We supply instruments for a mid-sized road motorcycle. We need a round, cable-driven speedometer with total and trip mileage, to sit on the bracket at its fork.

1. Volume is 20,000 a year, at a factory cost of no more than £20 each.
2. The cable turns 2,240 times a mile, clockwise as the rider sees it. It has an M12 × 1 nut and a 2.6 mm square end that reaches 11 mm into the instrument. Its core can push inward with 50 N.
3. The motorcycle reaches 115 mph. From 10 mph up we want a mark for every 5 mph, at least 5 mm apart. Readings must be within 4% from −10 to 60 °C, with or without a battery.
4. Total distance must run to at least 80,000 miles, which is also the service life, and the trip to at least 500. Both show tenths and are right within 1%.
5. A gloved hand zeroes the trip from the left, with no more than 15 N at the fingers.
6. The bracket is a 3 mm steel strip, 28 mm wide. It has two 6.6 mm holes 38 mm apart and a 20 mm hole midway for the cable. The dial leans 20 to 45 degrees from flat, toward the rider.
7. The body stays within 130 mm diameter, and nothing stands more than 80 mm from its centre. Depth is at most 80 mm in front of the bracket's front face and 20 mm behind it, cable and loose lead aside.
8. Mass is at most 700 g.
9. It lives in rain and hose washing, with engine vibration from 30 to 200 Hz and 10 g knocks. The pointer stays steady within 2 mph.
10. Lighting takes at most 8 W at 12 V, from two 3.5 mm bullet sockets (brown supply, green earth). Bulbs are changed without opening the dial.
11. The maker is an instrument works with one calibration bench, which can give each gauge four minutes. Tooling money is short, so repeated pieces must share tools.

# The design

**What the cable and the road ask**

At 115 mph the cable turns at 2,240 × 115 / 60 = 4,290 rpm. Over 80,000 miles it makes 179 million turns. A 10 g knock on 700 g is 69 N. The battery may be flat, so electricity feeds only the lamps.

**Turning speed into an angle**

1. **Magnetic drag, not flyweights.** Flyweight force grows with speed squared. Over a 225 degree sweep to 115 mph, the step from 10 to 15 mph would take 2.1 degrees, or 1.6 mm at the marks' 42 mm radius. The brief asks for 5 mm. Drag on a conducting cup grows in proportion to speed, so the marks are even.

2. **Scale.** It runs to 130 mph, where the cable turns at 4,850 rpm, with 18 degrees per 10 mph. The 9 degree steps are 5.8 mm apart even at the marks' inner ends. The hairspring rests wound by 9 degrees, which holds the pointer on its pin and shortens the first 10 mph to 9 degrees.

3. **Magnet and cup.** A 19.4 mm ferrite magnet and a soft steel field cup turn together. Between them hangs a 0.4 mm aluminium cup, 0.4 mm clear of the band round the magnet and 0.6 mm clear of the field cup. The axle's radial play is at most 0.05 mm, so the cup touches neither.

4. **Hairspring.** It is phosphor bronze, 0.1 × 1.5 mm and about 159 mm long. Its rate is 110,000 × 1.5 × 0.1³ / 12 / 159 = 0.086 N mm per radian. At 130 mph it is wound 234 degrees, or 4.08 radians, which takes 0.35 N mm. The full magnet is estimated to give at least 1.2 N mm. Each gauge is therefore calibrated by weakening its magnet, which suits a four-minute bench better than resoldering springs.

5. **Heat.** From 20 to 60 °C aluminium loses about 14% of its conductivity and ferrite about 8% of its flux. Drag follows flux squared, so the reading would fall by 1 − 0.86 × 0.92² = 27%. A 0.35 mm nickel-iron band round the poles shunts less flux as it warms.

6. **A steady pointer.** A brass rivet in the cup balances the blade. The upper bush dips into a pot of silicone oil on the axle, with a film of 0.185 mm. The pot's floor also limits lift to 0.5 mm.

**Counting miles in the space left**

7. **Three worm stages.** 8 × 14 × 20 = 2,240, so each tenths drum turns once a mile. Two stages won't fit. A wheel on the drum axle can have about 24 teeth before it passes the drums' rims, which leaves 93 teeth for the other. That is 75 mm across at module 0.8, and the frame is 45.75 mm inside.

8. **Two rows.** Six total drums and four trip drums, 21 mm in diameter, lie on either side of the pointer axle. One drum fewer would stop the rows at 9,999.9 and 99.9 miles. An idler turns both rows the same way, and one gear mould serves both. The white tenths drums come from the same moulds as the dark ones.

9. **Carry pinions inside the drums.** The rows are 7.6 mm apart, and the 5.5 mm oil pot stands between them. Pinions on the outer sides would hang over the lamps. Inside, each runs on a pin of a thin die-cast plate between two drums. The bridge keys these plates against turning.

10. **Load.** Each stack is closed by 1 N. With 12 rubbing faces at 1.9 mm radius and friction of 0.2, a full turnover takes 4.6 N mm. I design for 10 N mm a row.

11. **Reset.** A wire pawl in each trip drum takes its drive from a ratchet ring while counting. A groove along the axle picks up the pawls when the knob turns. At zero a leaf spring drops into a notch and bars the way back.

**A shell that keeps water out**

12. **Drawn steel, 0.8 mm.** The three shells have about 43,600 mm² of sheet, or 274 g. Die-cast zinc at 1.5 mm would weigh 440 g and take the gauge to about 780 g.

13. **A rolled joint.** A 0.4 mm stainless ring is rolled round both flanges. Eight screws would also seal, but need a flange some 14 mm wider, and 160,000 screws a year. The price decides it. The dial can't be reopened, so the lamps push in from behind. All three flat sealing sections are squeezed by 20%.

14. **Drain and lead.** A 4 mm drain lies on the cover's low side. The lead leaves beside the 28 mm strip through a rubber elbow, which keeps it shallow behind the bracket.

**Hanging it on the bracket**

15. **The case floats.** Nuts clamp bracket, cover and an inner strap. Four cushions and a rubber ring carry the case. Bolting it direct would pass every knock to the pivot and bulb filaments. A 10 g knock sideways acts 4 mm from the case floor and bends the two 4 mm post tails to 69 × 4 / 12.6 = 22 MPa, while the ring keeps the case from tipping.

16. **Cable input.** A zinc boss carries the M12 thread and two oil-soaked bronze bushes. The square socket overlaps the cable's end by 7 mm. A steel collar, pressed on with up to 0.04 mm interference, takes the 50 N push. At a friction of 0.1, even 0.01 mm would hold about 400 N. The push then reaches the bushes, which only their press fit holds in the boss. At 115 mph it rubs the collar on the lower bush with 2.1 MPa × 1.4 m/s = 3.0 MPa m/s, where oil-soaked bronze bears about 1.8. A thrust bearing must be added before release.

**How the pieces are made**

- Can, case, cover, field cup, speed cup and crimp ring: drawn, then pierced. Corners are rounded for the draw.
- Frame, bridge, strap, dial and click spring: stamped, with holes clear of bends.
- Boss and carrier plates: die-cast. The boss needs stock on its seat and thread for turning, which isn't in the model yet.
- Drums, ratchet rings, gears, pinions, worm shafts, knob, spacer and pointer: moulded, with even walls except in the solid worms, the drums' rims and the knob's thick grip. Meshing plastics are nylon on acetal, except where three trip pinions meet nylon rings.
- Spindle, collar, brass bushes, hub and pot: turned from bar. The spindle's socket is broached, with chip room below it.
- Pins, posts, rivet and counter axles: cold headed. The trip axle is then milled.
- Pointer axle: hardened wire, ground.
- Hairspring, pawls and end springs: formed from wire, which is flat for the hairspring.
- Rubber parts: compression moulded, except the flat gaskets, which are die-cut.

**Bought parts**

Lens, magnet with its band, bronze bushes, shim, oil, clips, screws, studs, nuts, washers, click-spring rivets, lamps, wire, sleeve, bullets and cable tie.

**Order of assembly**

1. Rivet the click spring to the frame. Stake in the boss with its bushes.
2. Fit the idler, upright shaft, shim and spindle with its magnet, then press on the collar.
3. Stand the pointer axle in its pivot and fill the oil pot. Fit the cross shaft and grease the worms.
4. Stake on the bridge, then centre and solder the hairspring.
5. Build each counter on its axle, slide it into the frame's slots and stake them shut.
6. Fit dial and pointer, then calibrate.
7. Rivet the strap and its cushions to the lower case. Screw the case to the movement over its seal.
8. Load lens and spacer into the can, close the joint and roll the ring.
9. Add boot, knob, lamps, cushion ring and cover.

**Check against the brief**

- Cost: not costed; parts, labour and tooling must be summed against the £20 before release. Shared moulds, drawn shells and the rolled joint serve it.
- Cable fit: met. The 50 N push is missed at the collar's rubbing face. It also rests on the press fits of collar and bushes: to be tested.
- Scale: met, 130 mph and 5.8 mm.
- Accuracy: to be tested. I estimate +2.5 to −1.6%, which rests on handbook data for the nickel-iron band.
- Works without a battery: met.
- Distance: range met, 99,999.9 and 999.9 miles at exactly 2,240 to 1. The highest drum may stand 4 to 5 degrees short. After a reset, the trip may start up to a tenth of a mile late. That misses 1% on trips under 10 miles: the tenths ratchet needs finer teeth, and the buyer must say from what distance the 1% counts.
- Reset: estimated at 35 to 50 N mm, or at most 11 N at the grip's narrow end, of 4.7 mm radius; to be tested. It can take two turns.
- Bracket: met, with M6 studs 38 mm apart and a boss of at most 14 mm in the 20 mm hole. The studs stand 3.6 mm past the nuts.
- Room: met. Diameter is 115 mm, the knob reaches 72 mm from the centre, and depth is 71.8 mm in front and 15.2 mm behind.
- Mass: estimated at 615 g, to be weighed.
- Water: to be tested. Up to 2 cm³ may stay in the cover, below the lamps.
- Vibration, knocks and steadiness: to be tested, and the main risk. The mount's own frequency is estimated at 100 to 270 Hz, which overlaps the engine's range. Cushions and ring must be made stiffer, until it lies well above 200 Hz.
- Lighting: met, two 3 W bulbs on the bullets asked for. A loop in the lead lets the cover come away.
- Service life and calibration time: to be tested.
- Shared tools: met for drums, gears, pinions and plates.

design.py (build123d, millimetres) builds the pieces and their assembly, and ends with product, the parts list, where each made piece names the folder of its shop programs. Its other words: bodies: what moves as one, the first standing still; joins: how the copies of a body hold; joints: a tree, each at 0 in the pose drawn; flexible: thin and springy; stops: copies that meet at the end of a range; couples: gears, screws, belts and cables; followers: pushed along until they touch; springs: their two ends; cables: drawn only; order: each copy with the way it comes from, and how far; show: about six seconds of the product at work; stands: false if it is held, hung or bolted down; mounted: what a wall, door or bench holds; pushed: stays until it is moved on; bends: pressed aside as the other moves; part_of: the larger machine; in_place: wound, tied or threaded where it sits; yearly: how many are made in a year; spec: the ratings, loads, sizes and flows of such a product; tolerances: datums, sizes and fits that matter, by piece. Part 1 of 2:

FILE: design.py
"""Cable-driven motorcycle speedometer with odometer and trip meter. It lies on its back, dial up."""
from functools import cache
from math import acos, atan, cos, degrees, pi, radians, tan

from build123d import *


# Case
SHEET = 0.8
TOP_Z, CAN_LIP_R, CAN_TOP_R, CAN_FOOT_R = 87, 44, 47.4, 49.5
JOINT_Z, FLANGE_R, SKIRT_R, SKIRT_Z, KEY_W, KEY_NOTCH = 49.6, 53.6, 54.5, 47.2, 4, (4.1, 2.2)  # the crimped joint: its middle, the case's flange, the can's skirt round it, their key
GASKET, SQUEEZED, LENS_LIP, LENS_GAP = 1, 0.8, 1.5, 1.2  # case seal and lens gasket, free and fitted
JOINT_GASKET, JOINT_GAP, GASKET_D, GASKET_BORE = 2, 1.6, 106.5, 100
CAN_Z, CASE_TOP_Z = JOINT_Z + JOINT_GAP / 2 + SHEET, JOINT_Z - JOINT_GAP / 2  # upper faces of the two flanges
CRIMP_T, CRIMP_R, CRIMP_TOP_R, CRIMP_UNDER_R = 0.4, 55, 50.8, 51.5
CRIMP_TOP_Z, CRIMP_Z, CURL_Z = CAN_Z + CRIMP_T, CASE_TOP_Z - SHEET - CRIMP_T, SKIRT_Z - 0.9
CUSHION_R, CUSHION_TOP_Z, CUSHION_Z, CUSHION_GRIP = 57.5, 50, 40, 0.4
COVER_R, COVER_Z, COVER_CORNER, COVER_HOLE = 56.5, 15.2, 14, 22
DRAIN_D, DRAIN_Y = 4, -40  # in the cover's floor, on the side that lies lowest when the dial leans toward the rider
LENS_R, LENS_T, LENS_OPEN_R = 45, 2, 43.3
LENS_Z = TOP_Z - SHEET - LENS_GAP - LENS_T
SPACER_WALL, SPACER_NOTCH = 1.4, 15
CASE_R, CASE_Z = 45.3, 27
SCREW_Y, SCREW_HOLE, LAMP_Y, LAMP_R, LAMP_HOLE, LEAD_AT = 14, 4.3, 33, 7.5, 12, (22, 23)
GROMMET_HOLE, GROMMET_BORE, GROMMET_D, GROMMET_T, GROMMET_BEAD, GROMMET_NECK = 11, 7.6, 17, 3.5, 1.5, (9.6, 4.2, 3)
ELBOW_D, ELBOW_BEND, ELBOW_THROAT, SPOUT_D, SPOUT_L, SPOUT_HEADING = 12, 7, 5.8, 10.6, 14, 120  # the wires turn in the grommet on three times their size
SPOUT_Z = SHEET - ELBOW_BEND  # from the cover's underside
RUBBER_GRIP = 0.1

# Mount: studs, strap and cover are fast to the motorcycle, and the case floats on them in rubber
STRAP_T, STRAP_W, CRANK_X, CRANK_ANGLE, STRAP_WINDOW = 2, 18, 26, 60, (18, 39)
STUD_X, STUD_D, STUD_L, STUD_HOLE, WASHER = 19, 6, 18, 6.6, (12, 6.4, 1.6)
MOUNT_X, MOUNT_D, MOUNT_HOLE, MOUNT_T, MOUNT_FREE = 37, 12, 9, 3, 3.4
MOUNT_POST_D, MOUNT_POST_HEAD, MOUNT_POST_TAIL = 6, 1.5, 4
STRAP_Z, STRAP_END_Z = COVER_Z + SHEET, CASE_Z - MOUNT_T - STRAP_T

# Dial and pointer
DIAL_R, DIAL_Z, DIAL_T, DIAL_HOLE, DIAL_SCREW_X = 44, 77.4, 0.8, 5, 10
DIAL_TOP_Z = DIAL_Z + DIAL_T
ZERO_ANGLE, TICK_ANGLE, SWEEP = 198, 9, 225  # the first step is 10 mph, each further one 5
TICK_R, LONG_TICK, SHORT_TICK = 42, (5, 1), (4.4, 0.6)  # length and width of a 90 degree groove
WINDOW_H, TENTHS_DROP, ODO_WINDOW, TRIP_WINDOW = 5.5, 3, (28.6, 4), (23.6, 5.3)  # whole width, width of the tenths
POINTER_Z, BLADE_T, BLADE_W, BLADE_L, TAIL_L, CAP_D, CAP_T = 80.3, 1, 2.2, 36.8, 16.8, 9.5, 1.3
STOP_R, STOP_D, STOP_HOLE = 28.5, 1.2, 1.3

# Reset knob
KNOB_X, STEM_L, STEM_D, GRIP_L, GRIP_D, GRIP_END_D, RIBS = -32, 23, 7, 14, 12.6, 9.4, 32
BOOT_HOLE, BOOT_NECK_D, BOOT_FOOT_D, BOOT_FLANGE_D, BOOT_T = 10, 10, 13.4, 14.6, 1.2
BOOT_BORE, BOOT_LIP = 8.2, (STEM_D, 1.5)
CLICK_T, CLICK_W, CLICK_BEND, CLICK_FOOT, CLICK_PRELOAD = 0.5, 5, 2, (2, 14), 0.4
CLICK_FLOOR, CLICK_WALL, RIVET_D, RIVET_YS, RIVET_Z = 1.6, 0.5, 2, (5.5, 10.5), 58.5

# Frame
FRAME_T, FRAME_Z, FRAME_W, FRAME_BEND, LEFT_X, RIGHT_X = 1.5, 31, 42, 1.5, -18.25, 27.5
FLOOR_Z, WALL_XS = FRAME_Z + FRAME_T, (LEFT_X - FRAME_T / 2, RIGHT_X + FRAME_T / 2)
EMBOSS_D, EMBOSS_H, BRIDGE_W, BRIDGE_OVER = 5.5, 0.9, 14.2, 3.5
BRIDGE_Z = DIAL_Z - EMBOSS_H - FRAME_T
TAB_W, TAB_HEAD, SLOT_W, STAKE_AT, STAKE_BULGE, STAKE_DENT, LUG_W, LUG_L = 5, (2.3, 6, 0.6), 3.1, (2, 2.4), 1.6, (1.8, 0.8), 3, 6
BOSS_Z, BOSS_NECK_D, SPIGOT_D, FLANGE = 4, 14, 12, (21, 42)
POST_D, POST_H, PAD_D = 8, 2.7, 7  # over and under the flange, tapped M4 through
THREAD_D, THREAD_L, SOCKET_AF, SOCKET_L = 12, 9, 2.7, 8  # speedometer cable: M12 x 1 nut, 2.6 square end
BUSH_BORE, BUSH_D, BUSH_L, SHIM_T = 5, 9, 8, 0.2  # the bushes are sold oversize, for a seat of 9 H7

# Speed movement
SPINDLE_Z, JOURNAL_D, SPINDLE_NECK_D, RETAINER_BORE, RETAINER_L = 8, BUSH_BORE - 0.03, 5.9, 4.7, 3
FIELD_Z, FIELD_R, FIELD_H, MAGNET_D, MAGNET_BORE, MAGNET_H = 44.2, 12.3, 8.8, 19.4, 5.1, 7
COMPENSATOR_T, COMPENSATOR_BORE = 0.35, MAGNET_D + 0.1
COMPENSATOR_D = COMPENSATOR_BORE + 2 * COMPENSATOR_T
MAGNET_Z = FIELD_Z + SHEET
SPINDLE_TOP_Z = MAGNET_Z + MAGNET_H + 0.5
CUP_T, CUP_H, CUP_Z, AIR_GAP, CUP_HOLE = 0.4, 8.2, 54.2, 0.4, 3.2
BALANCE_R, BALANCE_D, BALANCE_HEAD = 7, 2.2, (4.4, 1.15)  # 1.3 g mm, opposite the pointer's blade
NEEDLE_D, NEEDLE_BODY_D, PIVOT_D, PIVOT_BORE, BEARING_D, BEARING_L, PIVOT_DEPTH = 2, 2.35, 1.5, 1.6, 3, 3, 2
HUB_BORE, POINTER_TAPER = NEEDLE_D + 0.03, 1 / 50
NEEDLE_Z, NEEDLE_TOP_Z, POT_Z, NEEDLE_LIFT, UPPER_BUSH_D = SPINDLE_TOP_Z - PIVOT_DEPTH, 79.5, 71.6, 0.5, 3.5
COLLET_D, SPRING_Z, RIBBON, FIRST_COIL, COIL_GROWTH, HALF_TURNS = 4, 56.9, (0.1, 1.5), 2.2, 1.13, 11
POINTER_BUSH_D, POINTER_BUSH_L, POINTER_HEAD, POINTER_HUB = 3, 3.2, (3.6, 0.8), (5.6, 1.5)
PRESS, FINE_PRESS, RETAINER_PRESS = 0.03, 0.02, 0.04  # a pressed shaft over its hole

# Worm train, 8 x 14 x 20 = 2240 turns a mile
PRESSURE_ANGLE, ADDENDUM, DEDENDUM, TOOTH_THIN, WORM_THIN = radians(20), 0.75, 1.25, 0.1, 0.2
CROSS_WHEEL, UPRIGHT_WHEEL, DRIVE_WHEEL, IDLER_WHEEL = (0.8, 8, 0.5), (1, 14, 0.3), (0.8, 20, 0.1), (0.8, 17, 0.2)  # module, teeth, shift
SPINDLE_WORM, CROSS_WORM, UPRIGHT_WORM = (0.8, 8, 6), (1, 6.6, 9), (0.8, 6.44, 9)  # module, pitch diameter, length
WORM_Z, UPRIGHT_X, WHEEL_W, SHAFT_D, STUB_D = 38.5, 16.8, 4, 4, 3
GEAR_L, GEAR_WEB, GEAR_HUB, IDLER_W, IDLER_HUB, IDLER_PIN_D, IDLER_ANGLE = 13.5, 7.8, 0.3, 6.1, 3.3, 3, 18
PIN_D, PIN_L, PIN_HEAD, PLAY, END_PLAY, SWELL = 2.5, 5, (4.5, 0.8), 0.2, 0.1, 0.8  # the long plastic shafts have room to swell

# Counters. Levels along a drum count from the middle of the carrier plate on its left.
ODO_DRUMS, ODO_PITCH, TRIP_DRUMS, TRIP_PITCH = 6, 5, 4, 6.5
DRUM_R, AXLE_Z, AXLE_D, HUB_D, PLATE_R, PLATE_T, FINE_PLAY = 10.5, 66.3, 3, 4.6, 10.3, 0.7, 0.1
HUB_GAP, FACE_GAP, CARRY_LEVEL, LOCK_LEVEL, WEB_LEVEL, RING_DEPTH = PLATE_T / 2, 0.5, 1.25, 2, 2.8, 1.7
RING_TIP_R, RING_ROOT_R, RECESS_R, RING_R, RING_GATE, GATE_FLUTE = 7.8, 8.9, 9.7, 9.45, (9, 99), 0.7
LOCK_R, CARRY_R, CARRY_NOTCH, CARRY_AT, CARRY_SPAN = 7.35, 8.3, 1.5, 22, 12  # a carry takes 34 of a digit's 36 degrees, so lag doesn't add up
LEAVES, LEAF_W, LEAF_R, PINION_R, PINION_AT, PINION_BACK = 6, 0.8, 2.5, 3.15, 5.6, 1.35
PINION_BORE, PINION_PLAY, POCKET_XS, POCKET_T = 1.3, 0.15, (2.6, 6.4), 0.65  # the play of a moulded bore on a cast pin
RATCHET_ROOT_R, RATCHET_TIP_R, PAWL_ROOM, PAWL_LEVEL, PAWL_WIRE = 8.55, 8.15, 0.7, 3.2, 0.4
RESET_LEAD = 16  # a reset turns a drum so far ahead of its ring, and the pawl drops in spite of all play
DIGIT_LEAD = 12  # the 0 is printed so far ahead, midway between where a reset and a carry leave it
NOTCH_FLOOR, NOTCH_WALL, HEAD_D, HEAD_FLAT, KNOB_SEAT, KNOB_WEB = 1.1, 0.3, 5, 1.9, 6, 3
END_SPRING_D, END_SPRING_WIRE, END_SPRING_FREE, END_SPRING_L = 4.2, 0.3, 4, 2.5  # 1 N through the hubs keeps each stack closed
CLIP_D, CLIP_T = 2.3, 0.6  # E-clip DIN 6799

UP = (Align.CENTER, Align.CENTER, Align.MIN)


def polar(r, angle):
    return Vector(r, 0).rotate(Axis.Z, angle)


def reach(wheel, worm=(0, 0, 0)):
    """From a wheel's axis to its worm's."""
    return wheel[0] * (wheel[1] / 2 + wheel[2]) + worm[1] / 2


CROSS_Y = reach(CROSS_WHEEL, SPINDLE_WORM)
UPRIGHT_Y = CROSS_Y - reach(UPRIGHT_WHEEL, CROSS_WORM)
AXLE_Y = round(reach(DRIVE_WHEEL, UPRIGHT_WORM) - UPRIGHT_Y, 2)  # the odometer lies at +, the trip meter at -
IDLER_Z = AXLE_Z - AXLE_Y * tan(radians(IDLER_ANGLE))
ODO_XS = [ODO_PITCH * (ODO_DRUMS / 2 - 1 - n) for n in range(ODO_DRUMS)]  # tenths first
TRIP_XS = [TRIP_PITCH * (TRIP_DRUMS / 2 - 1 - n) for n in range(TRIP_DRUMS)]
ODO_GEAR_X, TRIP_GEAR_X = (xs[0] + pitch - FACE_GAP - RING_DEPTH + END_PLAY for xs, pitch in ((ODO_XS, ODO_PITCH), (TRIP_XS, TRIP_PITCH)))
ODO_CLIP_X, TRIP_CLIP_X = (x + GEAR_L + GEAR_HUB for x in (ODO_GEAR_X, TRIP_GEAR_X))
ODO_SPRING_X, TRIP_SPRING_X = (xs[-1] + HUB_GAP - END_SPRING_L for xs in (ODO_XS, TRIP_XS))
OUTSIDE_X = LEFT_X - FRAME_T
STOP_AT = polar(STOP_R, ZERO_ANGLE) + polar((BLADE_W + STOP_D) / 2, ZERO_ANGLE + 90)
POINTER_TRAVEL = 360 - 2 * degrees(atan((BLADE_W + STOP_D) / 2 / STOP_R))  # past the scale's end, round to the back of the pin
TICKS = [(ZERO_ANGLE - n * TICK_ANGLE, SHORT_TICK if n and n % 2 == 0 else LONG_TICK) for n in range(SWEEP // TICK_ANGLE + 1)]

# Drawn pieces: one face as (r, z, corner radius), from the middle outward
CAN_LINE = [(CAN_LIP_R, TOP_Z), (CAN_TOP_R, TOP_Z, 3 * SHEET), (CAN_FOOT_R, CAN_Z, 2 * SHEET), (SKIRT_R, CAN_Z, 2 * SHEET), (SKIRT_R, SKIRT_Z)]
CASE_LINE = [(BOSS_NECK_D / 2 + PLAY, CASE_Z), (CASE_R, CASE_Z, 4 * SHEET), (CASE_R, CASE_TOP_Z - SHEET, 2 * SHEET), (FLANGE_R, CASE_TOP_Z - SHEET)]
COVER_LINE = [(COVER_HOLE / 2, COVER_Z), (COVER_R, COVER_Z, COVER_CORNER), (COVER_R, CUSHION_Z + CUSHION_GRIP)]
CRIMP_LINE = [(CRIMP_TOP_R, CRIMP_TOP_Z), (CRIMP_R, CRIMP_TOP_Z, 4 * CRIMP_T), (CRIMP_R, CURL_Z, 2.5 * CRIMP_T), (SKIRT_R - 1.4, CURL_Z, 2.5 * CRIMP_T),
              (CRIMP_UNDER_R + 1, CRIMP_Z, CRIMP_T), (CRIMP_UNDER_R, CRIMP_Z)]
FIELD_LINE = [(BUSH_BORE / 2 + 0.02, 0), (FIELD_R, 0, 3 * SHEET), (FIELD_R, FIELD_H)]
CUP_LINE = [(CUP_HOLE / 2, 0), (COMPENSATOR_D / 2 + AIR_GAP + CUP_T, 0, 3 * CUP_T), (COMPENSATOR_D / 2 + AIR_GAP + CUP_T, -CUP_H)]

# Bent wire: start, heading, then straight lengths and (radius, angle) bends
PAWL_EYE_R, PAWL_NECK = 1.1, (0.7, -70)
PAWL_PATH = ((NOTCH_FLOOR + PAWL_WIRE / 2, NOTCH_WALL - 0.02), -90, [5.1, PAWL_NECK, (PAWL_EYE_R, 136), (PAWL_EYE_R, 136), PAWL_NECK, 8.1])
PEG_AT = Vector(PAWL_PATH[0]) + (-PAWL_NECK[0], -PAWL_PATH[2][0]) + polar(PAWL_NECK[0] + PAWL_EYE_R, PAWL_NECK[1])
PEG_R = PAWL_EYE_R - PAWL_WIRE / 2 + 0.02
COILS = [(round(FIRST_COIL * COIL_GROWTH**n, 2), 180) for n in range(HALF_TURNS)]  # the outer ones shift most as it winds, and lie widest apart
TAIL_BEND = 1
SPRING_PATH = (((COLLET_D + RIBBON[0]) / 2, 0), 90, [*COILS, (TAIL_BEND, -90), 7])
LUG_Y = RIBBON[0] / 2 - TAIL_BEND + FRAME_T / 2


def rounded(points):
    """Corner points (x, y) or (x, y, radius) as a face."""
    with BuildSketch() as outline:
        Polygon(*[p[:2] for p in points], align=None)
        for x, y, radius in (p for p in points if len(p) == 3):
            fillet(outline.vertices().sort_by_distance((x, y, 0))[0], radius)
    return outline.sketch.face() if outline.sketch.face().normal_at().Z > 0 else -outline.sketch.face()


def turned(points):
    with BuildPart() as body:
        with BuildSketch(Plane.XZ):
            add(rounded(points))
        revolve(axis=Axis.Z)
    return body.part


def drawn(line, t, side):
    """A round piece of sheet: the metal lies on that side of the line."""
    with BuildPart() as cup:
        with BuildSketch(Plane.XZ):
            with BuildLine():
                FilletPolyline(*[p[:2] for p in line], radius=[p[2] for p in line[1:-1]])
                offset(amount=t, side=side)
            make_face()
        revolve(axis=Axis.Z)
    return cup.part


def ring(outside, bore, height):
    with BuildPart() as body:
        Cylinder(outside / 2, height, align=UP)
        Hole(bore / 2)
    return body.part


def wire_path(start, heading, moves):
    at, way = Vector(start), polar(1, heading)
    with BuildLine() as path:
        for move in moves:
            edge = JernArc(at, way, *move) if isinstance(move, tuple) else Line(at, at + way * move)
            at, way = edge @ 1, edge % 1
    return path.wire()


@cache
def gear_outline(module, teeth, shift, thin=TOOTH_THIN, root=None, tip=None):
    """Involute teeth, the first on +x."""
    pitch = module * teeth / 2
    base = pitch * cos(PRESSURE_ANGLE)
    root, tip = root or pitch - module * (DEDENDUM - shift), tip or pitch + module * (ADDENDUM + shift)

    def flank(r, side):
        roll = acos(min(1, base / r))
        half = (pi / 2 + 2 * shift * tan(PRESSURE_ANGLE) - thin / module) / teeth + tan(PRESSURE_ANGLE) - PRESSURE_ANGLE - tan(roll) + roll
        return polar(r, side * degrees(half))

    low = max(base, root - 0.1)
    with BuildSketch() as tooth:
        with BuildLine():
            for side in (1, -1):
                ThreePointArc(*[flank(r, side) for r in (low, (2 * low + tip) / 3, tip)])
            ThreePointArc(flank(tip, 1), (tip, 0), flank(tip, -1))
            Polyline(flank(low, 1), flank(low, 1) * 0.7, flank(low, -1) * 0.7, flank(low, -1))
        make_face()
    with BuildSketch() as outline:
        Circle(root)
        with PolarLocations(0, teeth):
            add(tooth.sketch)
    return outline.sketch


def groove_width(module, depth):
    """A worm's groove, so far below its pitch line."""
    return pi * module / 2 + WORM_THIN - 2 * depth * tan(PRESSURE_ANGLE)


def worm(module, d, length, left=False):
    """A single-start worm about z; its groove crosses +x at z = 0."""
    lead, depths = pi * module, (DEDENDUM * module, -1.1 * module)
    turns = int(length / lead / 2) + 2
    with BuildPart() as groove:
        with BuildSketch(Plane.XZ):
            add(rounded([(d / 2 - h, side * groove_width(module, h) / 2) for side in (1, -1) for h in depths[::side]]))
        sweep(path=Wire(Helix(lead, lead, d / 2, lefthand=left, mode=Mode.PRIVATE).edges()), is_frenet=True)
    with BuildPart() as body:
        Cylinder(d / 2 + module, length, rotation=(0, 0, 45))
        chamfer(body.edges().filter_by(GeomType.CIRCLE), module)
        for n in range(-turns, turns):
            add(groove.part.moved(Pos(0, 0, n * lead)), mode=Mode.SUBTRACT)
    return body.part


# Case


def can_room(inset):
    """All that lies within the can's wall, less so much all round."""
    return turned([(0, CAN_Z), (CAN_FOOT_R - inset, CAN_Z), (CAN_TOP_R - inset, TOP_Z), (0, TOP_Z)])


def make_upper_can():
    with BuildPart() as can:
        add(drawn(CAN_LINE, SHEET, Side.RIGHT))
        with BuildSketch(Plane.YZ), Locations((-AXLE_Y, AXLE_Z)):
            Circle(BOOT_HOLE / 2)
        extrude(amount=-FLANGE_R, mode=Mode.SUBTRACT)
        with Locations((0, SKIRT_R, SKIRT_Z)):  # takes the case's key, which sets the knob's hole on the trip axle
            Box(KEY_NOTCH[0], 4 * SHEET, KEY_NOTCH[1], align=UP, mode=Mode.SUBTRACT)
    return can.part


CASE_HOLES = [(d, (0, side * y)) for d, y in ((SCREW_HOLE, SCREW_Y), (LAMP_HOLE, LAMP_Y)) for side in (1, -1)] + \
             [(MOUNT_POST_TAIL + 0.1, (x, 0)) for x in (MOUNT_X, -MOUNT_X)]
COVER_HOLES = [(GROMMET_HOLE, LEAD_AT), (DRAIN_D, (0, DRAIN_Y)), *[(STUD_HOLE, (x, 0)) for x in (STUD_X, -STUD_X)]]


def pierced(body, holes):
    with BuildPart() as piece:
        add(body)
        for d, at in holes:
            with Locations(at):
                Hole(d / 2, depth=2 * TOP_Z)
    return piece.part


def make_lower_case():
    with BuildPart() as case:
        add(drawn(CASE_LINE, SHEET, Side.LEFT))
        with Locations((0, FLANGE_R - 0.2, CASE_TOP_Z - SHEET)):  # key
            Box(KEY_W, 2, SHEET, align=UP)
    return pierced(case.part, CASE_HOLES)


def make_rear_cover():
    return pierced(drawn(COVER_LINE, SHEET, Side.LEFT), COVER_HOLES)


def make_crimp_ring():
    return drawn(CRIMP_LINE, CRIMP_T, Side.RIGHT)


def make_lens():
    with BuildPart() as lens:
        Cylinder(LENS_R, LENS_T, align=UP)
        chamfer(lens.edges().filter_by(GeomType.CIRCLE), 0.2)
    return lens.part


def make_lens_gasket():
    """A channel round the lens; the crimp squeezes both lips."""
    outside = CAN_TOP_R - SHEET
    return turned([(LENS_OPEN_R, -LENS_LIP), (outside, -LENS_LIP, 0.5), (outside, LENS_T + LENS_LIP, 2 * SHEET), (LENS_OPEN_R, LENS_T + LENS_LIP, 0.5),
                   (LENS_OPEN_R, LENS_T), (LENS_R, LENS_T), (LENS_R, 0), (LENS_OPEN_R, 0)])


SPACER_TOP = (CAN_TOP_R - SHEET, LENS_Z - LENS_GAP)
SPACER_FOOT = (CAN_FOOT_R - SHEET - PLAY, CASE_TOP_Z)

def make_spacer_ring():
    """Backs the lens and throws the light onto the dial."""
    (top_r, top), (foot_r, foot) = SPACER_TOP, SPACER_FOOT
    notch_top = AXLE_Z + SPACER_NOTCH / 2
    with BuildPart() as spacer:
        add(turned([(foot_r - SPACER_WALL, foot), (foot_r, foot), (top_r, top), (LENS_OPEN_R + PLAY, top), (LENS_OPEN_R + PLAY, top - SPACER_WALL),
                    (top_r - SPACER_WALL + 0.1, top - SPACER_WALL, 0.7)]))
        with BuildSketch(Plane.YZ), Locations((-AXLE_Y, 0)):  # clears the boot
            add(rounded([(-SPACER_NOTCH / 2 - 1.5, foot - 1), (SPACER_NOTCH / 2 + 1.5, foot - 1), (SPACER_NOTCH / 2, notch_top, 5), (-SPACER_NOTCH / 2, notch_top, 5)]))
        extrude(amount=-FLANGE_R, mode=Mode.SUBTRACT)
    return spacer.part


def make_joint_gasket():
    return ring(GASKET_D, GASKET_BORE, JOINT_GASKET)


def make_cushion_ring():
    """Carries the crimp ring on the rim of the rear cover; it is stretched over the one and pressed into the other."""
    grip, skirt, seat = CRIMP_R - CUSHION_GRIP, COVER_R - SHEET + CUSHION_GRIP, CURL_Z + RUBBER_GRIP
    return turned([(grip, CUSHION_TOP_Z), (CUSHION_R, CUSHION_TOP_Z, 1.5), (CUSHION_R, CUSHION_Z, 0.5), (skirt, CUSHION_Z), (skirt, CUSHION_Z - 3, 0.8),
                   (skirt - 2, CUSHION_Z - 3, 0.5), (skirt - 2, CURL_Z - 2, 0.5), (CRIMP_UNDER_R, CURL_Z - 2, 0.5), (CRIMP_UNDER_R, seat), (grip, seat, 1)])


def spout_bore():
    r = GROMMET_BORE / 2
    return Pos(0, 0, SPOUT_Z) * Rot(-90, 0, 0) * turned([(0, -r), (r, -r, r - 0.5), (r, COVER_R), (0, COVER_R)])


def make_grommet():
    """An elbow that snaps into the rear cover. Its neck grips the two wires, and the sleeve leaves its spout, along y, level with the cover's floor."""
    r, elbow, throat, bead, (neck, grip, h) = GROMMET_HOLE / 2, ELBOW_D / 2, ELBOW_THROAT / 2, SHEET + GROMMET_BEAD, GROMMET_NECK
    with BuildPart() as grommet:
        add(turned([(0, SPOUT_Z - elbow), (elbow, SPOUT_Z - elbow, elbow - 0.5), (elbow, -GROMMET_T), (GROMMET_D / 2, -GROMMET_T, 0.5), (GROMMET_D / 2, 0),
                    (r, 0), (r, SHEET), (r + 0.8, SHEET), (r + 0.8, SHEET + 0.5), (neck / 2, bead), (neck / 2, bead + h), (0, bead + h)]))
        with BuildSketch(Plane.XZ), Locations((0, SPOUT_Z)):
            Circle(SPOUT_D / 2)
        extrude(amount=-SPOUT_L)
        add(turned([(0, SPOUT_Z), (throat, SPOUT_Z), (throat, -GROMMET_T), (grip / 2, bead), (grip / 2, bead + h), (0, bead + h)]), mode=Mode.SUBTRACT)
        add(spout_bore(), mode=Mode.SUBTRACT)
    return grommet.part


def mirrored(quarter):
    """An outline from its first quarter."""
    half = quarter + [(-x, y, *r) for x, y, *r in quarter[::-1]]
    return half + [(x, -y, *r) for x, y, *r in half[::-1]]


# Mount, and the seal under the movement
SEAL_HOLES = [(BOSS_NECK_D + 2 * PLAY, (0, 0)), *[(PAD_D + 2 * PLAY, at) for _, at in CASE_HOLES[:2]]]
FLANGE_OUTLINE = mirrored([(FLANGE[0] / 2, FLANGE[1] / 2, 8)])
STRAP_OUTLINE = mirrored([(MOUNT_X + STRAP_W / 2, STRAP_W / 2, 7), (STUD_X + 2, STRAP_W / 2, 4), (STRAP_WINDOW[0] / 2, STRAP_WINDOW[1] / 2 + 4.5, 8)])
WINDOW_OUTLINE = mirrored([(STRAP_WINDOW[0] / 2, STRAP_WINDOW[1] / 2, 8)])  # clears the boss and the movement's screws
STRAP_HOLES = [(d, (side * x, 0)) for d, x in ((STUD_D, STUD_X), (MOUNT_HOLE, MOUNT_X)) for side in (1, -1)]


def plate(outline, t, holes):
    with BuildPart() as flat:
        extrude(rounded(outline), t)
    return pierced(flat.part, holes)


def strap_form():
    """Low in the middle, where it lies on the cover's floor, and cranked up at both ends."""
    rise = STRAP_END_Z - STRAP_Z
    half = [(CRANK_X, STRAP_Z), (CRANK_X + rise / tan(radians(CRANK_ANGLE)), STRAP_END_Z), (COVER_R, STRAP_END_Z)]
    with BuildPart() as sheet:
        with BuildSketch(Plane.XZ):
            with BuildLine():
                FilletPolyline(*[(-x, z) for x, z in half[::-1]], *half, radius=[STRAP_T, 2 * STRAP_T, 2 * STRAP_T, STRAP_T])
                offset(amount=STRAP_T, side=Side.LEFT)
            make_face()
        extrude(amount=MOUNT_X, both=True)
    return sheet.part


def make_strap():
    with BuildPart() as strap:
        add(strap_form())
        extrude(rounded(STRAP_OUTLINE), CASE_Z, mode=Mode.INTERSECT)
        extrude(rounded(WINDOW_OUTLINE), CASE_Z, mode=Mode.SUBTRACT)
    return pierced(strap.part, STRAP_HOLES)


def make_mount_cushion():
    """40 Shore A. Two meet in each hole of the strap, and their post squeezes them by 12%."""
    bore, neck = MOUNT_POST_D / 2, MOUNT_HOLE / 2
    return turned([(bore, -STRAP_T / 2), (neck, -STRAP_T / 2), (neck, 0), (MOUNT_D / 2, 0), (MOUNT_D / 2, MOUNT_FREE, 1), (bore, MOUNT_FREE, 0.5)])


def rivet_tail(d, grip, staked):
    """From a shoulder at z = 0, up through the sheet to the axis."""
    r, head, h = d / 2, 0.75 * d, 0.3 * d
    top = grip + (h if staked else h * (head / r) ** 2)
    return [(r, 0), *([(r, grip), (head, grip), (head, top)] if staked else [(r, top)]), (0, top)]


def shoulder_rivet(head_d, head_h, d, length, *tail):
    return [(0, -length - head_h), (head_d / 2, -length - head_h), (head_d / 2, -length), (d / 2, -length), (d / 2, 0), *rivet_tail(*tail)]


def mount_post_edge(staked=True):
    return shoulder_rivet(MOUNT_D, MOUNT_POST_HEAD, MOUNT_POST_D, 2 * MOUNT_T + STRAP_T, MOUNT_POST_TAIL, SHEET, staked)


def make_mount_post(staked=True):
    return turned(mount_post_edge(staked))


def make_case_seal():
    return plate(FLANGE_OUTLINE, GASKET, SEAL_HOLES)


def make_reset_knob():
    end = STEM_L + GRIP_L
    with BuildPart() as knob:
        Cone(STEM_D / 2, STEM_D / 2 + 0.25, STEM_L, align=UP)
        for z, d in ((STEM_L, GRIP_D), (end, GRIP_END_D)):
            with BuildSketch(Plane.XY.offset(z)):
                Polygon(*[polar(d / 2 * (0.93 if n % 3 == 2 else 1), (n - 0.5) * 120 / RIBS) for n in range(3 * RIBS)], align=None)
        loft(ruled=True)
        with BuildSketch():  # takes the flat on the trip axle
            Circle(HEAD_D / 2 + 0.05)
            with Locations((HEAD_FLAT + 0.05 + HEAD_D / 2, 0)):
                Rectangle(HEAD_D, HEAD_D, mode=Mode.SUBTRACT)
        extrude(amount=KNOB_SEAT, mode=Mode.SUBTRACT)
        Cone(HEAD_D / 2 + 0.4, HEAD_FLAT, 1, align=UP, mode=Mode.SUBTRACT)
        add(turned([(0, KNOB_SEAT), (1.1, KNOB_SEAT), (1.1, KNOB_SEAT + KNOB_WEB), (2.15, KNOB_SEAT + KNOB_WEB), (2.4, STEM_L + 2), (3.1, STEM_L + 4), (3.2, end), (0, end)]),
            mode=Mode.SUBTRACT)  # well for the screw
    return knob.part


def make_boot():
    """Its flange and lip follow the can's wall; only its outer end touches the knob's stem, so it follows it. The knob's axis is its x."""
    home, neck = Pos(0, AXLE_Y, -AXLE_Z), STEM_L - KNOB_X - 0.3
    along, (lip_d, lip) = Rot(0, -90, 0), BOOT_LIP
    with BuildPart() as boot:
        add(along * turned([(0, 40), (BOOT_FOOT_D / 2, 40), (BOOT_FOOT_D / 2, 46, 3), (BOOT_NECK_D / 2, neck - 2.5, 3), (BOOT_NECK_D / 2, neck, 0.5), (0, neck)]))
        add((along * Cylinder(BOOT_FLANGE_D / 2, neck, align=UP, mode=Mode.PRIVATE)) & (home * can_room(-BOOT_T)))
        add(home * can_room(0), mode=Mode.SUBTRACT)
        add((along * Cylinder(BOOT_HOLE / 2 + 1, neck, align=UP, mode=Mode.PRIVATE)) & (home * can_room(SHEET)))
        add(along * Cylinder(BOOT_HOLE / 2 + RUBBER_GRIP, neck - 4, align=UP, mode=Mode.PRIVATE))
        add(home * can_room(SHEET + BOOT_T), mode=Mode.SUBTRACT)
        add(along * turned([(0, 0), (BOOT_BORE / 2, 0), (BOOT_BORE / 2, neck - 2 * lip), (lip_d / 2, neck - lip), (lip_d / 2, neck), (0, neck)]), mode=Mode.SUBTRACT)
    return boot.part


# Frame, cable input and speed movement

WALL_HOLES = [[(PIN_D, CROSS_Y, WORM_Z), *[(RIVET_D + 0.1, y, RIVET_Z) for y in RIVET_YS]], [(PIN_D, CROSS_Y, WORM_Z), (RIVET_D + 0.1, 0, IDLER_Z)]]
FRAME_HOLES = [(SPIGOT_D + 0.1, (0, 0)), (STUB_D + PLAY, (UPRIGHT_X, UPRIGHT_Y)), *[(POST_D + PLAY, at) for _, at in CASE_HOLES[:2]]]
STAKES = [(side * (AXLE_Y + STAKE_AT[0]), AXLE_Z - STAKE_AT[1]) for side in (1, -1)]  # a punch's dent bulges the lower lip of each slot
TAB_BLANK = TAB_HEAD[0] * TAB_HEAD[1] * TAB_HEAD[2] / TAB_W / FRAME_T  # what stands proud before staking


def wall_edge(tab):
    """Half the upper edge of a wall, as (y, z)."""
    return [(FRAME_W / 2, AXLE_Z + 5, 2), (BRIDGE_W / 2 + 4, BRIDGE_Z, 2), (TAB_W / 2, BRIDGE_Z), (TAB_W / 2, BRIDGE_Z + FRAME_T + tab)]


def make_frame(staked=True):
    """Each counter slides into two slots, which are then staked shut behind its axle."""
    edge = [(FRAME_W / 2, FRAME_Z), *wall_edge(0 if staked else TAB_BLANK)]
    with BuildPart() as frame:
        with BuildSketch(Plane.XZ):
            with BuildLine():
                FilletPolyline((LEFT_X, TOP_Z), (LEFT_X, FLOOR_Z), (RIGHT_X, FLOOR_Z), (RIGHT_X, TOP_Z), radius=FRAME_BEND)
                offset(amount=FRAME_T, side=Side.RIGHT)
            make_face()
        extrude(amount=FRAME_W / 2, both=True)
        with BuildSketch(Plane.YZ):
            add(rounded(edge + [(-y, *rest) for y, *rest in edge[::-1]]))
        extrude(amount=FLANGE_R, both=True, mode=Mode.INTERSECT)
        with BuildSketch(Plane.YZ.offset(OUTSIDE_X)):
            with Locations((FRAME_W / 2, AXLE_Z), (-FRAME_W / 2, AXLE_Z)):
                SlotCenterToCenter(FRAME_W - 2 * AXLE_Y, SLOT_W)
            if staked:
                with Locations(*STAKES):
                    Circle(STAKE_BULGE, mode=Mode.SUBTRACT)
        extrude(amount=FLANGE_R, mode=Mode.SUBTRACT)
        with Locations((WALL_XS[0], LUG_Y, SPRING_Z)):  # a lug for the hairspring, lanced from the wall
            Box(2 * FRAME_T, LUG_L, LUG_W, align=(Align.CENTER, Align.MAX, Align.CENTER), mode=Mode.SUBTRACT)
            Box(LUG_L, FRAME_T, LUG_W, align=(Align.MIN, Align.CENTER, Align.CENTER))
        for side, x in enumerate(WALL_XS):
            for d, y, z in WALL_HOLES[side]:
                with Locations((x, y, z)):
                    Cylinder(d / 2, 2 * FRAME_T, rotation=(0, 90, 0), mode=Mode.SUBTRACT)
            if staked:
                with Locations((x, 0, BRIDGE_Z + FRAME_T)):
                    Box(*TAB_HEAD, align=UP)
                with Locations(Plane.YZ.offset(x + (side - 0.5) * FRAME_T)), Locations(*STAKES):
                    Cylinder(STAKE_DENT[0] / 2, 2 * STAKE_DENT[1], mode=Mode.SUBTRACT)
    return pierced(frame.part, FRAME_HOLES)


BRIDGE_OUTLINE = [(x, side * BRIDGE_W / 2, 2) for side in (1, -1) for x in (OUTSIDE_X - BRIDGE_OVER, RIGHT_X + FRAME_T + BRIDGE_OVER)[::side]]
TAB_SLOT = (FRAME_T + 0.1, TAB_W + 0.1)


def make_bridge():
    with BuildPart() as bridge:
        extrude(rounded(BRIDGE_OUTLINE), FRAME_T)
        with Locations(*[(x, 0) for x in WALL_XS]):
            Box(*TAB_SLOT, FRAME_T, align=UP, mode=Mode.SUBTRACT)
        with GridLocations(2 * DIAL_SCREW_X, 0, 2, 1):  # embossed seats for the dial, tapped M2
            with Locations((0, 0, FRAME_T)):
                Cone(EMBOSS_D / 2 + EMBOSS_H, EMBOSS_D / 2, EMBOSS_H, align=UP)
            Cone(EMBOSS_D / 2 + EMBOSS_H, EMBOSS_D / 2, EMBOSS_H, align=UP, mode=Mode.SUBTRACT)
            Hole(2 / 2)
    return pierced(bridge.part, [(UPPER_BUSH_D, (0, 0)), FRAME_HOLES[1]])


BOSS_FLANGE_Z, BOSS_NECK_Z = CASE_Z + SHEET + SQUEEZED, BOSS_Z + THREAD_L + 2
BOSS_BORE, SEAT_D, SEAT_Z, RIM_R, RIM_SET = 8, BUSH_D, FLOOR_Z - 2 * BUSH_L, 5.2, (6.7, 0.7)
STEP_Z = SEAT_Z - PLAY  # the retainer is pressed home on this step, which sets the spindle's end play


def boss_flange():
    """The screws draw the case against its pads, which leave the seal its squeeze. Its posts key the frame."""
    with BuildPart() as flange:
        add(Pos(0, 0, BOSS_FLANGE_Z) * plate(FLANGE_OUTLINE, FRAME_Z - BOSS_FLANGE_Z, [(SPIGOT_D - 2, (0, 0))]))
        with GridLocations(0, 2 * SCREW_Y, 1, 2):
            with Locations((0, 0, FRAME_Z)):
                Cylinder(POST_D / 2, POST_H, align=UP)
            with Locations((0, 0, CASE_Z + SHEET)):
                Cylinder(PAD_D / 2, SQUEEZED, align=UP)
            Hole(4 / 2, depth=TOP_Z)
    return flange.part


def make_boss(staked=True):
    r, h = RIM_SET
    if not staked:
        r, h = SPIGOT_D / 2, h * (r**2 - RIM_R**2) / (SPIGOT_D**2 / 4 - RIM_R**2)
    thread, relief = THREAD_D / 2, THREAD_D / 2 - 0.7
    rim = [(SPIGOT_D / 2, FLOOR_Z), (r, FLOOR_Z)] * staked + [(r, FLOOR_Z + h), (RIM_R, FLOOR_Z + h), (RIM_R, FLOOR_Z)]
    with BuildPart() as boss:
        add(turned([(BOSS_BORE / 2 + 0.25, BOSS_Z), (relief, BOSS_Z), (thread, BOSS_Z + 0.7), (thread, BOSS_Z + THREAD_L), (relief, BOSS_Z + THREAD_L), (relief, BOSS_NECK_Z),
                    (BOSS_NECK_D / 2 - 0.25, BOSS_NECK_Z), (BOSS_NECK_D / 2, BOSS_FLANGE_Z), (SPIGOT_D / 2, BOSS_FLANGE_Z), *rim,
                    (SEAT_D / 2, FLOOR_Z), (SEAT_D / 2, SEAT_Z), (BOSS_BORE / 2, SEAT_Z)]))
        add(boss_flange())
    return boss.part


SOCKET_DRILL, SOCKET_DEPTH, SOCKET_MOUTH = 2.8, SOCKET_L + 2, 3.8


def drill_point(d):
    return d / 2 / tan(radians(59))


def spindle_edge():
    """The spindle's outline without its worm, as (r, z) from the cable end."""
    seat = (RETAINER_BORE + RETAINER_PRESS) / 2
    return [(seat - 0.2, SPINDLE_Z), (seat, SPINDLE_Z + 0.2), (seat, STEP_Z), (JOURNAL_D / 2, STEP_Z), (JOURNAL_D / 2, FLOOR_Z + SHIM_T), (SPINDLE_NECK_D / 2, FLOOR_Z + SHIM_T),
            (SPINDLE_NECK_D / 2, FIELD_Z), (JOURNAL_D / 2, FIELD_Z), (JOURNAL_D / 2, SPINDLE_TOP_Z - 0.3), (JOURNAL_D / 2 - 0.3, SPINDLE_TOP_Z)]


def make_spindle():
    socket_end, seat_end = SPINDLE_Z + SOCKET_DEPTH, SPINDLE_TOP_Z - BEARING_L
    with BuildPart() as spindle:
        add(turned([(0, socket_end + drill_point(SOCKET_DRILL)), (SOCKET_DRILL / 2, socket_end), (SOCKET_DRILL / 2, SPINDLE_Z + (SOCKET_MOUTH - SOCKET_DRILL) / 2),
                    (SOCKET_MOUTH / 2, SPINDLE_Z), *spindle_edge(),
                    (BEARING_D / 2, SPINDLE_TOP_Z), (BEARING_D / 2, seat_end), (0, seat_end)]))
        with Locations((0, 0, WORM_Z)):
            add(worm(*SPINDLE_WORM))
        with Locations((0, 0, SPINDLE_Z)):
            Box(SOCKET_AF, SOCKET_AF, SOCKET_L, align=UP, mode=Mode.SUBTRACT)
    return spindle.part


def bored(edge, bores):
    """A turned piece: its outside as (r, z) from below, and its bores as (d, down to z) from above."""
    inside, z = [], edge[-1][1]
    for d, end in bores:
        inside, z = inside + [(d / 2, z), (d / 2, end)], end
    return turned(edge + inside + [(0, z), (0, edge[0][1])] * (z > edge[0][1]))


RETAINER = ([(3.4, 0), (3.7, 0.3), (3.7, RETAINER_L)], [(RETAINER_BORE, 0)])
PIVOT_BEARING = ([(1.3, 0), ((BEARING_D + PRESS) / 2, 0.3), ((BEARING_D + PRESS) / 2, BEARING_L)], [(PIVOT_BORE, BEARING_L - PIVOT_DEPTH)])
BUSH_FOOT, BUSH_PRESS_R = POT_Z + NEEDLE_LIFT - BRIDGE_Z - FRAME_T, (UPPER_BUSH_D + PRESS) / 2
UPPER_BUSH = ([(1.55, BUSH_FOOT), (BUSH_PRESS_R, BUSH_FOOT + 0.3), (BUSH_PRESS_R, 0), (2.4, 0), (2.4, 0.4)], [(NEEDLE_D + 0.1, -1.1), (NEEDLE_D + 0.4, BUSH_FOOT)])
DAMPER_POT = ([(2.45, -2.5), (2.75, -2.2), (2.75, 2.5)], [(UPPER_BUSH_D + 0.4, 0), (HUB_BORE, -2.5)])


def make_retainer():
    return bored(*RETAINER)


def make_pivot_bearing():
    return bored(*PIVOT_BEARING)


def make_upper_bush():
    return bored(*UPPER_BUSH)


def make_damper_pot():
    """Holds the oil round the end of the upper bush; its floor limits the end play."""
    return bored(*DAMPER_POT)


def make_damper_oil():
    well, film = DAMPER_POT[1][0][0] / 2, BUSH_PRESS_R + 0.06
    return turned([(SEAT_R, 0), (well, 0), (well, 2), (film, 2), (film, NEEDLE_LIFT - 0.1), (SEAT_R, NEEDLE_LIFT - 0.1)])


def make_field_cup():
    return drawn(FIELD_LINE, SHEET, Side.LEFT)


def make_compensator():
    """A band round the magnet's poles, which saturate it. Its Curie point lies near 100 C, so it shunts less of their flux as the cup warms and loses conductivity."""
    return ring(COMPENSATOR_D, COMPENSATOR_BORE, MAGNET_H)


BALANCE_HOLE = (BALANCE_D + 0.1, tuple(polar(BALANCE_R, ZERO_ANGLE - 180))[:2])

def make_speed_cup():
    """At 130 mph the magnet drags it with 1.2 N mm or more, and is weakened until the pointer reads true."""
    return pierced(drawn(CUP_LINE, CUP_T, Side.RIGHT), [BALANCE_HOLE])


def balance_edge(staked=True):
    r, tail, h = BALANCE_D / 2, 1.5, 0.4
    end = -CUP_T - (h if staked else h * (tail / r) ** 2)
    foot = [(tail, end), (tail, -CUP_T), (r, -CUP_T)] if staked else [(r, end)]
    return [(0, end), *foot, (r, 0), (BALANCE_HEAD[0] / 2, 0), (BALANCE_HEAD[0] / 2, BALANCE_HEAD[1]), (0, BALANCE_HEAD[1])]


def make_balance_rivet(staked=True):
    return turned(balance_edge(staked))


HUB_TOP_Z, POT_FOOT_Z = SPRING_Z + 1, POT_Z + DAMPER_POT[0][0][1]


def cup_hub(staked=True):
    tail, head, h, bore = CUP_HOLE / 2 - 0.03, 2, 0.4, HUB_BORE
    end = -CUP_T - (h if staked else h * (head**2 - bore**2 / 4) / (tail**2 - bore**2 / 4))
    foot = [(head, end), (head, -CUP_T), (tail, -CUP_T)] if staked else [(tail, end)]
    return [*foot, (tail, 0), (2.7, 0), (2.7, 1), (COLLET_D / 2, 1), (COLLET_D / 2, HUB_TOP_Z - CUP_Z)], [(bore, end)]


def make_cup_hub(staked=True):
    return bored(*cup_hub(staked))


SEAT_R, NEEDLE_R = (HUB_BORE + FINE_PRESS) / 2, (NEEDLE_D + FINE_PRESS) / 2
TIP_R = NEEDLE_R - (NEEDLE_TOP_Z - DIAL_Z) * POINTER_TAPER / 2
NEEDLE_EDGE = [(PIVOT_D / 2 - 0.1, NEEDLE_Z), (PIVOT_D / 2, NEEDLE_Z + 0.1), (PIVOT_D / 2, SPINDLE_TOP_Z + 0.4), (SEAT_R, SPINDLE_TOP_Z + 0.8), (SEAT_R, HUB_TOP_Z),
               (NEEDLE_BODY_D / 2, HUB_TOP_Z), (NEEDLE_BODY_D / 2, POT_FOOT_Z), (SEAT_R, POT_FOOT_Z), (SEAT_R, POT_Z), (NEEDLE_R, POT_Z + 0.3),
               (NEEDLE_R, DIAL_Z), (TIP_R, NEEDLE_TOP_Z - 0.2), (TIP_R - 0.1, NEEDLE_TOP_Z)]


def make_pointer_axle():
    """Hub and pot are pressed home on its shoulders. The pointer sits on a taper, where it can be lifted and turned to set the zero."""
    return turned([(0, NEEDLE_Z), *NEEDLE_EDGE, (0, NEEDLE_TOP_Z)])


def make_hairspring():
    path = wire_path(*SPRING_PATH)
    with BuildPart() as spring:
        with BuildSketch(Plane(path @ 0, x_dir=(1, 0, 0), z_dir=path % 0)):
            Rectangle(*RIBBON)
        sweep(path=path)
    return spring.part


# Dial and pointer


def window(y, width, tenths):
    left, right, top, low = -width / 2, width / 2, y + WINDOW_H / 2, y - WINDOW_H / 2
    return [(*p, 0.4) for p in ((left, top), (left, low), (right - tenths, low), (right - tenths, low - TENTHS_DROP), (right, low - TENTHS_DROP), (right, top))]


WINDOWS = [window(AXLE_Y, *ODO_WINDOW), window(-AXLE_Y, *TRIP_WINDOW)]
DIAL_HOLES = [(DIAL_HOLE, (0, 0)), (2.2, (DIAL_SCREW_X, 0)), (2.2, (-DIAL_SCREW_X, 0)), (STOP_HOLE, (STOP_AT.X, STOP_AT.Y))]


def make_dial():
    with BuildPart() as dial:
        Cylinder(DIAL_R, DIAL_T, align=UP)
        for outline in WINDOWS:
            extrude(rounded(outline), DIAL_T, mode=Mode.SUBTRACT)
        for length, width in (LONG_TICK, SHORT_TICK):
            with BuildSketch(Plane.XY.offset(DIAL_T)):
                with Locations(*[Location(polar(TICK_R - length / 2, angle), angle) for angle, size in TICKS if size[1] == width]):
                    SlotOverall(length, width)
            extrude(amount=0.04 - width / 2, taper=45, mode=Mode.SUBTRACT)
    return pierced(dial.part, DIAL_HOLES)


BUSH_END, BUSH_TOP = DIAL_Z - POINTER_Z, DIAL_Z - POINTER_Z + POINTER_BUSH_L
POINTER_BUSH_EDGE = [(POINTER_BUSH_D / 2, BUSH_END), (POINTER_BUSH_D / 2, BUSH_TOP - POINTER_HEAD[1]), (POINTER_HEAD[0] / 2, BUSH_TOP - POINTER_HEAD[1]), (POINTER_HEAD[0] / 2, BUSH_TOP)]
POINTER_SEAT, REAMER_DRILL = NEEDLE_TOP_Z - DIAL_Z + 0.2, 1.85


def pointer_bush_room():
    return turned([(0, BUSH_END), *POINTER_BUSH_EDGE, (0, BUSH_TOP)])


def make_pointer_bush():
    with BuildPart() as bush:
        add(pointer_bush_room())
        with Locations((0, 0, BUSH_END)):
            Cylinder(NEEDLE_D / 2, POINTER_SEAT, align=UP, mode=Mode.SUBTRACT)
            Cylinder(REAMER_DRILL / 2, POINTER_SEAT + 0.5, align=UP, mode=Mode.SUBTRACT)
    return bush.part


def make_pointer():
    """Moulded over its brass bush."""
    r, h = POINTER_HUB[0] / 2, POINTER_HUB[1]
    with BuildPart() as pointer:
        with BuildSketch(), Locations(((BLADE_L - TAIL_L) / 2, 0)):
            SlotOverall(BLADE_L + TAIL_L, BLADE_W)
        extrude(amount=BLADE_T)
        fillet(pointer.edges().group_by(Axis.Z)[-1], 0.6)
        add(turned([(0, -h), (r - 0.1, -h), (r, 0), (CAP_D / 2, 0), (CAP_D / 2, CAP_T, 0.5), (0, CAP_T)]))
        add(pointer_bush_room(), mode=Mode.SUBTRACT)
    return pointer.part


def stop_pin_edge(staked=True):
    r, head, h, top = STOP_D / 2, 0.9, 0.4, POINTER_Z + BLADE_T - DIAL_TOP_Z
    end = -DIAL_T - (h if staked else h * (head / r) ** 2)
    foot = [(head, end), (head, -DIAL_T), (r, -DIAL_T)] if staked else [(r, end)]
    return [(0, end), *foot, (r, 0), (1.1, 0), (1.1, 0.6), (r, 0.9), (r, top), (0, top)]


def make_stop_pin(staked=True):
    return turned(stop_pin_edge(staked))


# Worm train


def make_cross_shaft():
    """Its z is the product's x; it turns on two pivot pins, and the right one's tip takes its thrust."""
    left, right, bore = LEFT_X + SWELL / 2, RIGHT_X - 1.2, (PIN_D + PLAY) / 2
    floor = RIGHT_X + FRAME_T - PIN_L - SWELL / 2
    with BuildPart() as shaft:
        add(turned([(bore + 0.05, left), (2.35, left), (2.55, 0), (SHAFT_D / 2, 0), (SHAFT_D / 2, floor - 1), (2.5, floor - 0.5), (2.5, right),
                    (bore, right), (bore, floor), (0, floor), (0, 0), (bore - 0.25, 0), (bore, left + PIN_L)]))
        with BuildSketch(Plane.XY.offset(-WHEEL_W / 2)):
            add(gear_outline(*CROSS_WHEEL))
            Circle(2, mode=Mode.SUBTRACT)
        extrude(amount=WHEEL_W)
        with Locations(Location((0, 0, UPRIGHT_X), -90)):
            add(worm(*CROSS_WORM))
    return shaft.part


def make_upright_shaft():
    low, top, wheel = FLOOR_Z + END_PLAY, BRIDGE_Z + END_PLAY - SWELL, WORM_Z - WHEEL_W / 2
    with BuildPart() as shaft:
        with BuildSketch(Plane.XY.offset(wheel)):
            add(gear_outline(*UPRIGHT_WHEEL))
        extrude(amount=WHEEL_W)
        with BuildSketch(Plane.XY.offset(wheel)):
            Circle(4.6)
        extrude(amount=WHEEL_W - 1.5, taper=2, mode=Mode.SUBTRACT)
        add(turned([(0, FRAME_Z - SWELL), (STUB_D / 2, FRAME_Z - SWELL), (STUB_D / 2, low), (SHAFT_D / 2, low), (SHAFT_D / 2 + 0.1, WORM_Z + 1), (SHAFT_D / 2 + 0.1, top), (STUB_D / 2, top),
                    (STUB_D / 2, BRIDGE_Z + FRAME_T - 0.3), (STUB_D / 2 - 0.3, BRIDGE_Z + FRAME_T), (0, BRIDGE_Z + FRAME_T)]))
        with Locations(Location((0, 0, AXLE_Z), 180)):
            add(worm(*UPRIGHT_WORM, left=True))
    return shaft.part


PIN_EDGE = [(0, -PIN_L), (PIN_D / 2 - 0.25, -PIN_L), ((PIN_D + PRESS) / 2, -PIN_L + 0.4), ((PIN_D + PRESS) / 2, 0), (PIN_HEAD[0] / 2, 0), (PIN_HEAD[0] / 2, PIN_HEAD[1]), (0, PIN_HEAD[1])]


def make_pivot_pin():
    return turned(PIN_EDGE)


def make_drive_gear():
    """Its left end plugs into the inner teeth of the odometer's tenths drum, or of the first trip ring."""
    hub, web = RING_DEPTH + FACE_GAP - HUB_GAP - END_PLAY, (GEAR_WEB - 0.7, GEAR_WEB + 0.7)
    with BuildPart() as gear:
        extrude(gear_outline(*DRIVE_WHEEL), GEAR_L)
        add(turned([(0, 0), (6, 0), (5.85, web[0], 0.5), (2.7, web[0], 0.5), (2.6, hub), (0, hub)]), mode=Mode.SUBTRACT)
        add(turned([(6, GEAR_L), (5.85, web[1], 0.5), (2.7, web[1], 0.5), (2.6, GEAR_L)]), mode=Mode.SUBTRACT)
        with Locations((0, 0, GEAR_L)):
            Cylinder(2.6, GEAR_HUB, align=UP)
        Hole((AXLE_D + PLAY) / 2)
    return gear.part


def idler_pin_edge(staked=True):
    return shoulder_rivet(*PIN_HEAD, IDLER_PIN_D, IDLER_HUB + 2 * END_PLAY, RIVET_D, FRAME_T, staked)


def make_idler_pin(staked=True):
    """Its shoulder sets the idler's end play; its tail is riveted outside the wall."""
    return turned(idler_pin_edge(staked))


def make_idler():
    with BuildPart() as idler:
        extrude(gear_outline(*IDLER_WHEEL, tip=reach(IDLER_WHEEL) + IDLER_WHEEL[0]), IDLER_W)  # teeth of full height stay in mesh through the bearings' play
        add(turned([(0, 0), (4.8, 0), (4.7, IDLER_W - 1.6, 0.4), (2.4, IDLER_W - 1.6, 0.4), (2.3, IDLER_W - IDLER_HUB), (0, IDLER_W - IDLER_HUB)]), mode=Mode.SUBTRACT)
        Hole((IDLER_PIN_D + PLAY) / 2)
    return idler.part


# Counters. Their z is the product's x, their x points at the pinions


def drum(pitch, past):
    """A number drum with its left side: a locking rim, its notch, and a tooth on each side of that. It has just carried, and the notch is so far past the pinion."""
    with BuildSketch() as lock:
        Circle(LOCK_R)
        Rectangle(CARRY_R, CARRY_NOTCH, align=(Align.MIN, Align.CENTER))
        fillet(lock.vertices().group_by(Axis.X)[0], 0.2)
    with BuildSketch() as teeth:
        add(rounded([(0, 0), *[tuple(polar(DRUM_R, side * CARRY_SPAN))[:2] for side in (-1, 1)]]))
        add(lock.sketch, mode=Mode.SUBTRACT)
        fillet(teeth.vertices().group_by(Axis.X)[0], 0.3)  # ramps a long leaf aside
    with BuildSketch() as path:
        Circle(CARRY_R)
        add(teeth.sketch, mode=Mode.SUBTRACT)
    with BuildPart() as body:
        with Locations((0, 0, FACE_GAP)):
            Cylinder(DRUM_R, pitch - 2 * FACE_GAP, align=UP)
        for room, level in ((lock, LOCK_LEVEL), (path, CARRY_LEVEL)):
            extrude(Rot(0, 0, -past) * room.sketch, level, mode=Mode.SUBTRACT)
        with Locations((0, 0, HUB_GAP)):
            Cylinder(HUB_D / 2, WEB_LEVEL - HUB_GAP, align=UP)
    return body.part
